Hi, I'd like us to do a herringbone chain necklace, choker length, for women who want the look of a solid gold collar without paying for one. It's for daily wear, so think sweat, perfume and the odd shower, and it has to pass the EU nickel release limit for skin contact. The surface must be real gold. The band itself should be 6 to 8 mm wide and 2.5 to 3.5 mm thick, gently domed on both faces, with chevron seams no more than 1.2 mm apart. Keep the whole necklace under 25 g.

At its shortest it should close at 33 to 42 cm, and let out by at least 45 mm in steps of 5 mm or less. Lying flat it must follow a 50 mm radius without kinking, and it mustn't pull neck hair. She closes it behind her neck by feel, so no more than 4 N on whatever she moves, and a fastener no more than 15 mm across. If a child grabs it, 30 N shouldn't part it, open it or leave it stretched.

We're planning 50,000 a year at a works cost of about 25 euros, gold included. We're an ordinary fashion jewellery firm: casting, soldering and laser benches, small presses, wire and chain machines, some turning, polishing and a plating line. The usual suppliers can do etching, moulding, stones, findings, strip and wire.

**Design reasoning**

**What the brief comes down to**

- The pull is 30 N through every link, both ends and the fastener.
- A 50 mm radius at 1 mm pitch means 1.15° of turn per link.
- Mass is the hard limit. A band this thick is heavy if it is solid.
- At 50,000 a year, anything done once per link is done millions of times.

**Decisions**

1. **Hollow links, not solid ones.** A domed 7 × 3 mm oval has a section of about 19 mm². Solid plates filling three quarters of a 334 mm band would weigh 19 × 334 × 0.75 × 0.008 = 38 g. Even the smallest band allowed, 6 × 2.5 mm and about 295 mm long, comes to 24 g, or 26 g with its ends. So each link is a shallow cup of 0.3 mm sheet, the casing. Its cavity also hides the joint.

2. **Gold plated 316 stainless.** Silver would put much of the 25 euros into metal. Brass would tarnish wherever thin gold wears through. 316 stands sweat and can be drawn and bent when annealed. The gold is 0.5 micron: the visible band alone is about 60 cm², so each further half micron adds at least 0.06 g of gold.

3. **The wave sets the look and the load path.** The casing's floor and rim follow one wave, with flanks at 35° and about 1.25 mm from crest to trough. Stacked nose to tail, the cups show chevrons. The pitch is 1.0 mm and the rim 0.75 mm, which leaves a seam of 0.25 mm along the band. A 1.2 mm pitch would save some 55 casings; I accept that cost for the finer look.

4. **A hidden staple, not a weld, at each link.** Welding or soldering the links would mean 334 × 50,000 = 16.7 million joints a year, each beside a seam that must stay free. Instead a connector, a two-armed staple of 0.35 mm strip, sits with its web behind the middle spoke of one casing. Its arms pass through the next floor and end in T-heads that bear on that floor's front. The arms stand square to the flanks, so a pull runs straight along them and doesn't spread them.

5. **Keyhole windows lock it.** From the spoke outward, each window has a slot 1.0 mm high, a seat 1.35 mm high and a gate 1.85 mm high.
   - The staple enters spread to 65°, with its 1.75 mm heads through the gates.
   - Pincers close it to 35°. Its 1.25 mm necks then stop at the seats' inner ends, because they can't enter the slots.
   - A head must slide 0.35 mm to lie wholly in its gate. The opposite neck stops it after about 0.03 mm.
   - Each head overlaps its seat by 0.2 mm at both edges.

6. **Link strength.** Each arm carries 30 / (2 × cos 35°) = 18.3 N.
   - Arm: 18.3 / (0.35 × 0.9) = 58 MPa.
   - Under a head: 18.3 / (2 × 0.2 × 0.35) = 131 MPa.
   - Web in bending: estimated at 280 MPa, against the 290 MPa I take for annealed 316. The casing may also yield locally at its spoke's edges.

7. **Bending.** Links turn 2.5° in the band's plane, a radius of 1.0 / 0.0436 = 23 mm. At the band's edge that closes the seam by 3.5 × 0.0436 = 0.15 mm of its 0.25 mm.

8. **Folded end caps, laser welded.** Solder would creep into the seams and lock the last links. Each cap is one blank of 0.4 mm strip: two plates 3.0 mm apart that pinch the band, side walls that hide its cut end, and a strap 1.6 mm wide that forms the eye. Laser spots go through the plates into the domed faces of three casings at one end and four at the other.

9. **A bought spring ring.** The band is limp, so nothing keeps a plain hook under tension, and it could slip off. A spring ring stays shut when slack, and the necklace pulls across its bolt, not along it. At this cost I buy it assembled: a 10 mm ring with a closed eye, to be pull-tested at 30 N. Its bolt enters the far mouth by about 1 mm. The spring gives 1.2 N shut and 3.8 N open.

10. **An extender of round links.** Fifteen links, 5.0 mm outside in 0.9 mm wire, each add 3.2 mm, and an end ring adds 4.4 mm. Any link goes over the clasp's 2.0 mm tube with 1.2 mm to spare. The clasp opens about 2.5 mm, and the thickest wire to pass is the catch ring's, at 1.1 mm.

11. **Ring wire.** Bending in a closed ring, before the wire's curvature, is F × R / π over π × d³ / 32. At 30 N the jump rings see 267 MPa, the catch ring 252, the end ring 263 and the extender links 274. Curvature adds up to a fifth at the inside: about 320 MPa in the jump rings and links, and 300 in the end ring. The wire is half hard, but a weld leaves the seam soft. Extender links in 0.8 mm wire, 4.8 mm outside, would see 380, and a soft seam at the bearing point would start to yield by 30 × 290 / 380 = 23 N at the latest.

**Making 335 cups and 334 staples per necklace**

- **Casing:** blanked from annealed strip, drawn, trimmed and pierced in presses. This asks for one thickness, a rounded nose and no undercut.
- **Connector:** blanked and bent to its spread form. The inside bend radius is one strip thickness.
- **End cap:** blanked and folded on a multi-slide. The side walls rise from short tabs, so the bend lines stay straight.
- **Rings and links:** bent from stock wire, then hooked, closed and laser welded where they hang. A chain machine does the extender.
- **Bought:** the spring ring, strip and wire.
- **Finish:** the finished necklace is plated as one, so the gold covers the welds.

**Building from the open tail**

1. Put a casing behind the last one.
2. Push a spread connector through both, ram it home and close its arms until the necks stop. Repeat to length.
3. Pinch a cap on each end and laser weld it, then pull the band once to 30 N between its caps.
4. Join the clasp to the left cap with a jump ring.
5. Hang the catch ring from the right cap with the other jump ring.
6. Add the extender and end ring, welding each ring as it closes.
7. Plate, work the clasp, inspect and pack flat.

**Check against the brief**

- **Band 6 to 8 mm by 2.5 to 3.5 mm:** met, 7 × 3 mm.
- **Seams within 1.2 mm:** met, 1.0 mm.
- **Under 25 g:** met, about 22 g. The connectors are 334 × 1.7 mm³ × 0.008 = 4.5 g, the ends about 2.6 g, and the casings the rest.
- **Closed length 33 to 42 cm:** met, 369 mm as drawn. Hanging, 329 free links can each give up to 0.05 mm, so at most about 385 mm.
- **45 mm of adjustment, steps within 5 mm:** met, 15 × 3.2 + 4.4 = 52 mm, in steps of 3.2 and 4.4 mm.
- **50 mm radius:** met, 23 mm. Forced well past that, the band kinks for good.
- **Fastener within 15 mm:** met, 13.3 mm over its eye and 12 mm over its knob.
- **4 N to open:** to be tested, for friction. The coil's 3.8 N acts at 4 mm radius, which is 2.5 N at the knob's middle and 3.0 N at its root, before friction.
- **30 N without parting or opening:** not shown, to be pull-tested. The web and the cap's strap, both estimated at 280 MPa, have little margin on the 290 MPa I take, and none on the standard's minimum of 205 MPa. They need thicker strip, or strip bought to a higher certified yield. The cap's laser spots and the clasp still need a sum.
- **30 N without lasting stretch:** missed on paper at the rings' soft seams; the band is to be pull-tested. The first full pull may bed the links in by an estimated 0.7 mm over the band. So each band is pulled once to 30 N between its caps before plating, at the cost of one more bench step, and a second pull has to show no further set. The extender links see 30 × 2.05 / π over π × 0.9³ / 32 = 274 MPa, or about 320 with curvature, over the 290 I take for a soft seam. So the rings need thicker wire, and welded links and rings must still be pulled to 30 N and measured for set.
- **Hair:** to be tested. The seams narrow inside a bend.
- **Nickel release and wear of the gold:** to be tested.
- **25 euros:** not costed. Steel, thin gold, unwelded band links and a bought clasp serve it, but closing 334 connectors per necklace has to be costed before release.
- **50,000 a year:** not shown. That is 16.7 million connectors to insert, ram and close, so the machine for it and its cycle time have to be worked out.

design.py (build123d, millimetres) builds the pieces and their assembly, and ends with product, the parts list, where each made piece names the folder of its shop programs. Its other words: bodies: what moves as one, the first standing still; joins: how the copies of a body hold; joints: a tree, each at 0 in the pose drawn; flexible: thin and springy; stops: copies that meet at the end of a range; springs: their two ends; order: each copy with the way it comes from, and how far; show: about six seconds of the product at work; in_place: wound, tied or threaded where it sits; yearly: how many are made in a year; spec: the ratings, loads, sizes and flows of such a product.

FILE: design.py
from math import cos, radians, sin, tan

from build123d import *


# Casing: an oval cup with a chevron floor; the cups stack nose to tail along +x
BAND_W, BAND_T, CROWN, EDGE_R = 7.0, 3.0, 0.3, 0.9
PITCH, RIM, PIVOT_X = 1.0, 0.75, -0.5
FLANK, TROUGH_Y = 35, 2.45
CREST_R, NOTCH_R, TROUGH_R, NOSE_R = 0.6, 0.4, 1.5, 0.45
# Its two windows are keyholes: from the spoke outward, a slot for the connectors' arms, a seat for a neck, and a gate for their heads
STRIP, SPOKE_W, SLOT_H, WINDOW_R = 0.3, 0.8, 1.0, 0.1
SEAT_H, SEAT_RAMP, GATE_Y, GATE_W, GATE_H = 1.35, 0.1, 1.55, 0.65, 1.85

# Connector: a staple with its heads on one casing's floor and its web behind the spoke of the casing before.
# It goes in spread, heads through both casings' gates; the ram pushes all home, and pincers close the arms until the necks stop.
# A neck is too high for the slot, so it stops at its seat's inner end, and keeps the opposite head from sliding out to the gate.
ARM_T, ARM_H, ARM_R, WEB_W, WEB_PLAY, OPEN_SPLAY = 0.35, 0.9, 0.35, 0.85, 0.05, 65
NECK_L, NECK_H, HEAD_L, HEAD_H, HEAD_LEAD = STRIP, 1.25, 1.2 * ARM_T, 1.75, 0.15
WEB_X = -PITCH - SPOKE_W / 2 * tan(radians(FLANK)) - STRIP / cos(radians(FLANK)) - WEB_PLAY
ARM_L = -(WEB_X + ARM_R) * cos(radians(FLANK)) - WEB_W / 2 * sin(radians(FLANK))
SEAT_Y = WEB_W / 2 + ARM_R * cos(radians(FLANK)) + (ARM_L - NECK_L) * sin(radians(FLANK))

# End cap: x runs from the tip of the lobe to the eye
CAP_SHEET, CAP_BEND_R, CAP_PLAY, SEAM = 0.4, 0.4, 0.05, 0.02
CAP_W, CAP_H = BAND_W + 2 * (CAP_PLAY + CAP_SHEET), BAND_T + 2 * CAP_SHEET
LOBE_L, SHOULDER_X, TAPER = 2.0, 3.1, 45
TAB_L = 0.7  # each side wall starts behind the lobe, on the tab that raises it
CAP_NECK_W, CAP_NECK_X, CAP_NECK_R, CAP_EYE_W = 2.4, 7.2, 2.0, 1.6

# Spring ring, a catalogue finding that comes assembled: angles about its centre, with the eye at 180
CLASP_D, TUBE_D, BOLT_D = 10.0, 2.0, 1.5
CLASP_R = (CLASP_D - TUBE_D) / 2
MOUTH, GAP, KNOB_AT = 8, 50, 88
KNOB_D, KNOB_L, KNOB_R, NUB_D, NUB_L, NUB_R = 1.6, 1.9, 0.7, 1.2, 0.8, 0.55
COLLAR_D, COLLAR_WAIST, COLLAR_FOOT, COLLAR_L, COLLAR_R, EYE_X = 2.4, 1.5, 1.8, 1.2, 0.25, 1.8
BORE, STROKE, BOLT_IN, BOLT_LEAD = 1.6, 60, 15, 0.45
LEVER_T, LEVER_ARC, LEVER_PLAY, STOP_AT, STOP_ARC = 0.5, 14, 0.1, 297, 3
BOLT_NOSE, BOLT_TAIL = MOUTH - GAP - BOLT_IN, KNOB_AT + LEVER_ARC / 2
SPRING_D, SPRING_WIRE, SPRING_COILS, SPRING_FREE = 1.5, 0.25, 30, 16  # 14.1 long and 1.2 N shut, 9.9 and 3.8 N open

# Wire rings: outside diameter, wire
JUMP_RING, CATCH_RING, LINK, END_RING, EYE = (4.9, 0.9), (8.0, 1.1), (5.0, 0.9), (6.4, 1.0), (2.9, 0.8)
RING_PLAY = 0.04

# How it lies. Band: x, y and heading of the first casing, then (casings, degrees turned at each)
BAND_START, BAND_SAG, MOST_TURN = (19.7, 53.4, -23), 0.02, 2.5
BAND_LAY = [(5, 0), (19, -1.1), (22, -0.4), (22, -1.65), (22, -1.05), (22, -1.3), (22, -0.8), (22, -0.55), (22, -1.25),
            (22, -0.45), (22, -1.5), (22, -0.85), (22, -1.1), (22, -0.99), (22, -0.91), (17, -1.53), (7, 0)]
IN_RIGHT_CAP, IN_LEFT_CAP, RIGHT_DEPTH, LEFT_DEPTH = 3, 4, 1.0, 4.1  # casings in each cap, and how far in
# Rings: x, y, z, heading, roll. Extender: its start, then (heading, roll) of each link and of the end ring
LEFT_JUMP_LAY, CLASP_LAY = (-6.7, 59.5, 2.4, -6, 17), (2.0, 60.3, 2.7, 5, 23)
CATCH_LAY, RIGHT_JUMP_LAY = (7.7, 58.6, 2.4, -14, -27), (11.7, 57.0, 2.5, -13, 19)
EXTENDER_START = (9.0, 60.0, 2.1)
EXTENDER_LAY = [(20, 53), (20, -50), (20, 0), (20, 50), (2, -50), (2, 0), (2, 50), (-22, -52), (-27, 0), (-27, 50),
                (-27, -25), (-27, 35), (-32, -25), (-32, 35), (-32, -35), (-32, 25)]


def oval(inset):
    """The band's section: two domed faces and rounded edges."""
    y, z = BAND_W / 2, BAND_T / 2 - CROWN
    with BuildSketch(Plane.YZ) as section:
        with BuildLine():
            ThreePointArc((-y, z), (0, BAND_T / 2), (y, z))
            Line((y, z), (y, -z))
            ThreePointArc((y, -z), (0, -BAND_T / 2), (-y, -z))
            Line((-y, -z), (-y, z))
        make_face()
        fillet(section.vertices(), EDGE_R)
        if inset:
            offset(amount=-inset)
    return section.sketch


def chevron(crest_r, inset=0):
    """All that lies behind the wave, seen from above."""
    depth = TROUGH_Y * tan(radians(FLANK))
    with BuildSketch() as plan:
        Polygon((0, 0), (-depth, TROUGH_Y), (0, 2 * TROUGH_Y), (-BAND_W, 2 * TROUGH_Y),
                (-BAND_W, -2 * TROUGH_Y), (0, -2 * TROUGH_Y), (-depth, -TROUGH_Y), align=None)
        fillet(plan.vertices().group_by(Axis.X)[1], TROUGH_R)
        fillet(plan.vertices().sort_by_distance((0, 0, 0))[0], crest_r)
        if inset:
            offset(amount=-inset, kind=Kind.INTERSECTION)
    return plan.sketch


def casing_form(inset):
    """The solid that the cup's outside (inset 0) or inside encloses."""
    with BuildPart() as form:
        extrude(chevron(CREST_R, inset), amount=BAND_T, both=True)
        extrude(oval(inset), amount=BAND_T, both=True, mode=Mode.INTERSECT)
        fillet([e for e in form.edges() if e.bounding_box().min.X > 0.1 - BAND_T], NOSE_R - inset)
    return form.part


def stepped(*steps):
    """The corners of a window, or of an arm with its neck and head, from each step's start, end and height."""
    upper = [(u, height / 2) for start, end, height in steps for u in (start, end)]
    return [(u, -v) for u, v in upper] + upper[::-1]


WINDOW = stepped((SPOKE_W / 2, SEAT_Y - SEAT_RAMP, SLOT_H), (SEAT_Y, GATE_Y, SEAT_H), (GATE_Y, GATE_Y + GATE_W, GATE_H))


def make_casing():
    outside, inside = casing_form(0), casing_form(STRIP)
    with BuildPart() as casing:
        add(outside)
        extrude(Pos(-RIM, 0) * chevron(NOTCH_R), amount=BAND_T, both=True, mode=Mode.SUBTRACT)
        add(inside, mode=Mode.SUBTRACT)
        with BuildSketch(Plane.YZ) as windows:
            Polygon(*WINDOW, align=None)
            fillet(windows.vertices(), WINDOW_R)
            mirror(about=Plane.YZ)
        extrude(amount=BAND_T, both=True, mode=Mode.SUBTRACT)
    return casing.part


def make_connector(splay=FLANK):
    """Closed, the arms stand square to the chevron's flanks: a pull runs straight along them, and can't spread them."""
    radius = ARM_R + ARM_T / 2
    head = ARM_L + radians(splay - FLANK) * radius
    neck = head - NECK_L
    with BuildPart() as connector:
        with BuildSketch():
            with BuildLine():
                web = PolarLine((WEB_X - ARM_T / 2, 0), WEB_W / 2, 90)
                bend = JernArc(web @ 1, web % 1, radius, splay - 90)
            trace(line_width=ARM_T)
        extrude(amount=ARM_H / 2, both=True)
        with BuildSketch(Plane(Pos(bend @ 1) * Rot(0, 0, splay) * Rot(90, 0, 0))) as arm:
            Polygon(*stepped((0, neck, ARM_H), (neck, head, NECK_H), (head, head + HEAD_L, HEAD_H)), align=None)
            chamfer(arm.vertices().group_by(Axis.X)[-1], HEAD_LEAD)
        extrude(amount=ARM_T / 2, both=True)
        mirror(about=Plane.XZ)
    return connector.part


def cap_taper(inset=0):
    """The cap seen from above, from the shoulders to the neck."""
    side, neck = CAP_W / 2 - inset, CAP_NECK_W / 2 - inset
    shoulder = SHOULDER_X - inset * tan(radians(TAPER / 2))
    half = [(LOBE_L, side), (shoulder, side), (shoulder + (side - neck) / tan(radians(TAPER)), neck), (CAP_NECK_X, neck)]
    with BuildSketch() as plan:
        Polygon(*[(x, -y) for x, y in half], *half[::-1], align=None)
        fillet(plan.vertices().group_by(Axis.X)[2], CAP_NECK_R + inset)
        fillet(plan.vertices().group_by(Axis.X)[1], CAP_BEND_R + CAP_SHEET - inset)
    return plan.sketch


def cap_plate(width):
    taper = cap_taper()
    with BuildSketch() as plate:
        with BuildLine():
            ThreePointArc((LOBE_L, -width / 2), (0, 0), (LOBE_L, width / 2))
            Line((LOBE_L, width / 2), (LOBE_L, -width / 2))
        make_face()
        add(taper)
        Rectangle(2 * CAP_NECK_X, width, mode=Mode.INTERSECT)
    return plate.sketch


def make_end_cap():
    """One blank: the side walls turn up from the lower plate, and the strap folds the upper plate down on them."""
    outer_r, inside = CAP_BEND_R + CAP_SHEET, BAND_T / 2
    with BuildPart() as cap:
        extrude(Pos(0, 0, inside) * cap_plate(CAP_W), amount=CAP_SHEET, dir=(0, 0, 1))
        extrude(Pos(0, 0, -inside) * cap_plate(CAP_W - 2 * outer_r), amount=CAP_SHEET, dir=(0, 0, -1))
        with BuildSketch(Plane.XZ.shift_origin((CAP_NECK_X, 0, 0))):
            Circle(CAP_H / 2)
            Circle(inside, mode=Mode.SUBTRACT)
            split(bisect_by=Plane.YZ)
        extrude(amount=CAP_EYE_W / 2, both=True)
        extrude(cap_taper() - cap_taper(CAP_SHEET), amount=inside - SEAM, both=True)
        with BuildSketch(Plane.YZ.offset(LOBE_L)):
            RectangleRounded(CAP_W, CAP_H, outer_r)
            offset(amount=-CAP_SHEET, mode=Mode.SUBTRACT)
            split(bisect_by=Plane.XZ)
        extrude(amount=TAB_L)
    return cap.part


def hoop(section, start, end, radius=CLASP_R):
    """A section swept about z, between two angles."""
    with BuildPart() as bent:
        with BuildSketch(Plane.XZ.rotated((0, 0, start))):
            with Locations((radius, 0)):
                add(section)
        revolve(axis=Axis.Z, revolution_arc=end - start)
    return bent.part


def make_ring(size):
    """Closed, with its seam welded flush."""
    outside, wire = size
    return hoop(Circle(wire / 2), 0, 360, (outside - wire) / 2)


def make_clasp_tube():
    """The spring ring's fixed part: the slotted tube with the spring's seat, and the eye on its brazed collar."""
    bore = hoop(Circle(BORE / 2), MOUTH, STOP_AT) + hoop(Circle(BORE / 2), STOP_AT + STOP_ARC, 360)
    slot = hoop(Rectangle(2 * TUBE_D, LEVER_T + LEVER_PLAY), BOLT_TAIL - LEVER_ARC, BOLT_TAIL + STROKE)
    body, eye = hoop(Circle(TUBE_D / 2), MOUTH, MOUTH + 360 - GAP), make_ring(EYE)
    with BuildPart() as tube:
        with BuildSketch(Plane.XY.shift_origin((-CLASP_D / 2, 0, 0))) as collar:
            with BuildLine():
                neck = ThreePointArc((BORE / 2, COLLAR_FOOT / 2), (0, COLLAR_WAIST / 2), (-COLLAR_L, COLLAR_D / 2))
                Polyline(neck @ 1, (-COLLAR_L, 0), (BORE / 2, 0), neck @ 0)
            make_face()
            fillet(collar.vertices().sort_by(Axis.Y)[-1], COLLAR_R)
        revolve(axis=Axis.X)
        add(body)
        add(Pos(-CLASP_D / 2 - EYE_X, 0) * Rot(90, 0, 0) * eye)
        add([bore, slot], mode=Mode.SUBTRACT)
    return tube.part


def make_bolt():
    """The spring ring's moving part: its lever runs through the tube, from the knob outside to the nub inside."""
    wire = hoop(Circle(BOLT_D / 2), BOLT_NOSE, BOLT_TAIL)
    lever = hoop(Rectangle(TUBE_D + 4 * LEVER_PLAY, LEVER_T), BOLT_TAIL - LEVER_ARC, BOLT_TAIL)
    with BuildPart() as bolt:
        add(wire)
        chamfer(bolt.faces().filter_by(GeomType.PLANE).sort_by(Axis.Y)[0].edges(), BOLT_LEAD)
        add(lever)
        for way, d, length, round_r in ((1, KNOB_D, KNOB_L, KNOB_R), (-1, NUB_D, NUB_L, NUB_R)):
            with BuildSketch(Plane.YZ.rotated((0, 0, KNOB_AT)).offset(CLASP_R + way * (TUBE_D / 2 + LEVER_PLAY))):
                Circle(d / 2)
            extrude(amount=way * length)
            fillet(bolt.edges(Select.LAST).filter_by(GeomType.CIRCLE).sort_by(Axis.Y)[-1 if way > 0 else 0], round_r)
    return bolt.part


def make_spring():
    return hoop(Circle(SPRING_D / 2) - Circle(SPRING_D / 2 - SPRING_WIRE), BOLT_TAIL, STOP_AT)


def lying(x, y, z, heading, roll=0):
    return Pos(x, y, z) * Rot(0, 0, heading) * Rot(roll, 0, 0)


def band_places():
    """Each casing turns on the spoke of the one before; near the caps the band rises off the floor."""
    x, y, heading = BAND_START
    flat = [lying(x, y, 0, heading)]
    for turn in TURNS:
        flat.append(flat[-1] * Pos(PIVOT_X, 0) * Rot(0, 0, turn) * Pos(PITCH - PIVOT_X, 0))
    from_cap = [max(0, min(k + 1 - IN_RIGHT_CAP, len(flat) - IN_LEFT_CAP - k)) for k in range(len(flat))]
    return [Pos(0, 0, max(BAND_T / 2, CAP_H / 2 - n * BAND_SAG)) * place for n, place in zip(from_cap, flat)]


def extender_places():
    """Each ring's place, and the point where it hangs in the one before."""
    hang, places = Vector(EXTENDER_START), []
    for (outside, wire), (heading, roll) in zip([LINK] * LINKS + [END_RING], EXTENDER_LAY):
        reach = Vector(outside / 2 - wire - RING_PLAY, 0).rotate(Axis.Z, heading)
        places.append((lying(*(hang + reach), heading, roll), hang))
        hang += reach * 2
    return places


def point(place, x=0, y=0, z=0):
    return (place * Pos(x, y, z)).position


def inside_of(ring, size, toward):
    """Where another ring bears inside this one."""
    return ring.position + (toward - ring.position).normalized() * (size[0] / 2 - size[1])


TURNS = [turn for count, turn in BAND_LAY for _ in range(count)]
CASINGS, LINKS = len(TURNS) + 1, len(EXTENDER_LAY) - 1
band, extender = band_places(), extender_places()
right_cap, left_cap = band[0] * Pos(RIGHT_DEPTH, 0) * Rot(0, 0, 180), band[-1] * Pos(-LEFT_DEPTH, 0)
left_jump, clasp, catch, right_jump = (lying(*lay) for lay in (LEFT_JUMP_LAY, CLASP_LAY, CATCH_LAY, RIGHT_JUMP_LAY))

if __name__ == "__main__":
    casing, connector, end_cap = make_casing(), make_connector(), make_end_cap()
    jump_ring, link = make_ring(JUMP_RING), make_ring(LINK)
    assembly = Compound(children=[
        *[place * casing for place in band],  # Casing
        *[place * connector for place in band[1:]],  # Connector
        right_cap * end_cap,  # End cap-1
        left_cap * end_cap,  # End cap-2
        right_jump * jump_ring,  # Jump ring-1
        left_jump * jump_ring,  # Jump ring-2
        clasp * make_clasp_tube(),  # Clasp tube-1
        clasp * make_spring(),  # Spring-1
        clasp * make_bolt(),  # Bolt-1
        catch * make_ring(CATCH_RING),  # Catch ring-1
        *[place * link for place, _ in extender[:-1]],  # Extender link
        extender[-1][0] * make_ring(END_RING),  # End ring-1
    ])


def made(folder, **more):
    return {"folder": folder, "material": "stainless steel 316", "finish": "gold", **more}


def band_body(n):
    return "right cap" if n <= IN_RIGHT_CAP else "left cap" if n > CASINGS - IN_LEFT_CAP else f"band {n}"


def flex(n):
    """Casing n and the next, which have 0.16 of float; the middle of the band lies still, and + straightens it."""
    on, moves, way = (n, n + 1, 1) if n >= MIDDLE else (n + 1, n, -1)
    return {"name": f"flex {n}", "type": "hinge", "on": band_body(on), "moves": band_body(moves), "at": point(band[n - 1], PIVOT_X),
            "axis": [0, 0, way], "range": [end - TURNS[n - 1] for end in (-MOST_TURN, MOST_TURN)], "slack": True}


def hangs(body, on, at, place):
    return {"name": body, "type": "ball", "on": on, "moves": body, "at": at, "axis": (place.position - at).normalized(), "slack": True}


def uncurl(casings, degrees):
    return {f"flex {n}": degrees if n in casings else 0 for n in FLEXING}


PULL = 30  # newtons
SPRING_RING = {"bought": f"spring ring clasp {CLASP_D:g} mm, 316L gold plated, closed eye, "
                         f"spring {SPRING_D} x {SPRING_WIRE} x {SPRING_FREE} free, {SPRING_COILS} coils",
               "material": "stainless steel 316", "finish": "gold"}
FLEXING, MIDDLE = range(IN_RIGHT_CAP, CASINGS - IN_LEFT_CAP + 1), CASINGS // 2
UNHOOK = uncurl(range(100, 180), 0.05)
extender_bodies = {f"link {n}": [f"Extender link-{n}"] for n in range(1, LINKS + 1)} | {"end ring": ["End ring-1"]}
bodies = {band_body(MIDDLE): [], "right cap": ["End cap-1"], "left cap": ["End cap-2"]}
for n in range(1, CASINGS + 1):
    bodies.setdefault(band_body(n), []).extend([f"Casing-{n}"] + [f"Connector-{n - 1}"] * (n > 1))
# the chain grows at its open tail: a casing, then a connector, which is closed before the next casing comes
band_steps = [{"put": [f"{piece}-{n}"], "from": -band[n - 1].x_axis.direction, "travel": 3}
              for n in range(CASINGS - 1, 0, -1) for piece in ("Casing", "Connector")]

product = {
    "name": "Flat snake chain choker",
    "yearly": 50000,
    "pieces": {
        "Casing": made("casing"),
        "Connector": made("connector", set=True),
        "End cap": made("end_cap"),
        "Jump ring": made("jump_ring", set=True),
        "Clasp tube": SPRING_RING,
        "Spring": {**SPRING_RING, "material": "stainless spring steel 301", "finish": "stainless steel", "flexible": True},
        "Bolt": SPRING_RING,
        "Catch ring": made("catch_ring", set=True),
        "Extender link": made("extender_link", set=True),
        "End ring": made("end_ring", set=True),
    },
    "bodies": {**bodies, "right jump ring": ["Jump ring-1"], "left jump ring": ["Jump ring-2"], "catch ring": ["Catch ring-1"],
               "clasp": ["Clasp tube-1", "Spring-1"], "bolt": ["Bolt-1"], **extender_bodies},
    "joins": [
        # laser spots: each cap's plates to the crowns of the casings that they pinch, and to its own side walls
        *[["End cap-1", f"Casing-{n + 1}", "weld"] for n in range(IN_RIGHT_CAP)],
        *[["End cap-2", f"Casing-{CASINGS - n}", "weld"] for n in range(IN_LEFT_CAP)],
    ],
    "joints": [
        *[flex(n) for n in sorted(FLEXING, key=lambda n: abs(n - MIDDLE))],
        hangs("left jump ring", "left cap", point(left_cap, CAP_NECK_X + BAND_T / 2), left_jump),
        hangs("clasp", "left jump ring", inside_of(left_jump, JUMP_RING, point(clasp, -CLASP_D / 2 - EYE_X)), clasp),
        hangs("right jump ring", "right cap", point(right_cap, CAP_NECK_X + BAND_T / 2), right_jump),
        hangs("catch ring", "right jump ring", inside_of(right_jump, JUMP_RING, catch.position), catch),
        *[hangs(body, on, at, place) for body, on, (place, at) in zip(extender_bodies, ["catch ring", *extender_bodies], extender)],
        {"name": "bolt", "type": "hinge", "on": "clasp", "moves": "bolt", "at": clasp.position, "axis": clasp.z_axis.direction, "range": [0, STROKE]},
    ],
    "stops": [{"joint": "bolt", "at": end, "between": ["Bolt-1", "Clasp tube-1"]} for end in (0, STROKE)],
    "springs": [{"copy": "Spring-1", "from": ["clasp", point(clasp * Rot(0, 0, STOP_AT), CLASP_R)],
                 "to": ["bolt", point(clasp * Rot(0, 0, BOLT_TAIL), CLASP_R)]}],
    "order": [
        {"put": [f"Casing-{CASINGS}"]},
        *band_steps,
        {"put": ["End cap-1"], "from": right_cap.x_axis.direction, "travel": 7},
        {"put": ["End cap-2"], "from": left_cap.x_axis.direction, "travel": 7},
        {"put": ["Clasp tube-1", "Spring-1", "Bolt-1"], "from": [0, 0, 1], "travel": 10},
        # every ring goes on open, and is closed and laser welded where it hangs; a chain machine does this for the extender
        *[{"put": [copy], "in_place": "opened"} for copy in ("Jump ring-2", "Jump ring-1", "Catch ring-1", "Extender link-1")],
        *[{"put": copies, "from": place.x_axis.direction, "travel": 4} for copies, (place, _) in [*zip(extender_bodies.values(), extender)][1:]],
    ],
    "spec": {"grams": 22, "work": [{"drive": "bolt", "by": "finger", "out": "bolt", "travel": STROKE}],
             "loads": [{"on": "Catch ring-1", "newtons": PULL, "way": right_cap.x_axis.direction},
                       {"on": "End ring-1", "newtons": PULL, "way": extender[-1][0].x_axis.direction},
                       {"on": "Bolt-1", "newtons": PULL, "way": clasp.x_axis.direction, "at": point(clasp, CLASP_R)}]},
    "show": [
        {"move": {"bolt": STROKE}, "seconds": 0.8},
        {"move": UNHOOK, "seconds": 0.8},
        {"move": {**uncurl(FLEXING, 0.3), "bolt": 0}, "seconds": 1.5},
        {"move": {**UNHOOK, "bolt": STROKE}, "seconds": 1.5},
        {"move": uncurl(FLEXING, 0), "seconds": 0.8},
        {"move": {"bolt": 0}, "seconds": 0.5},
    ],
}
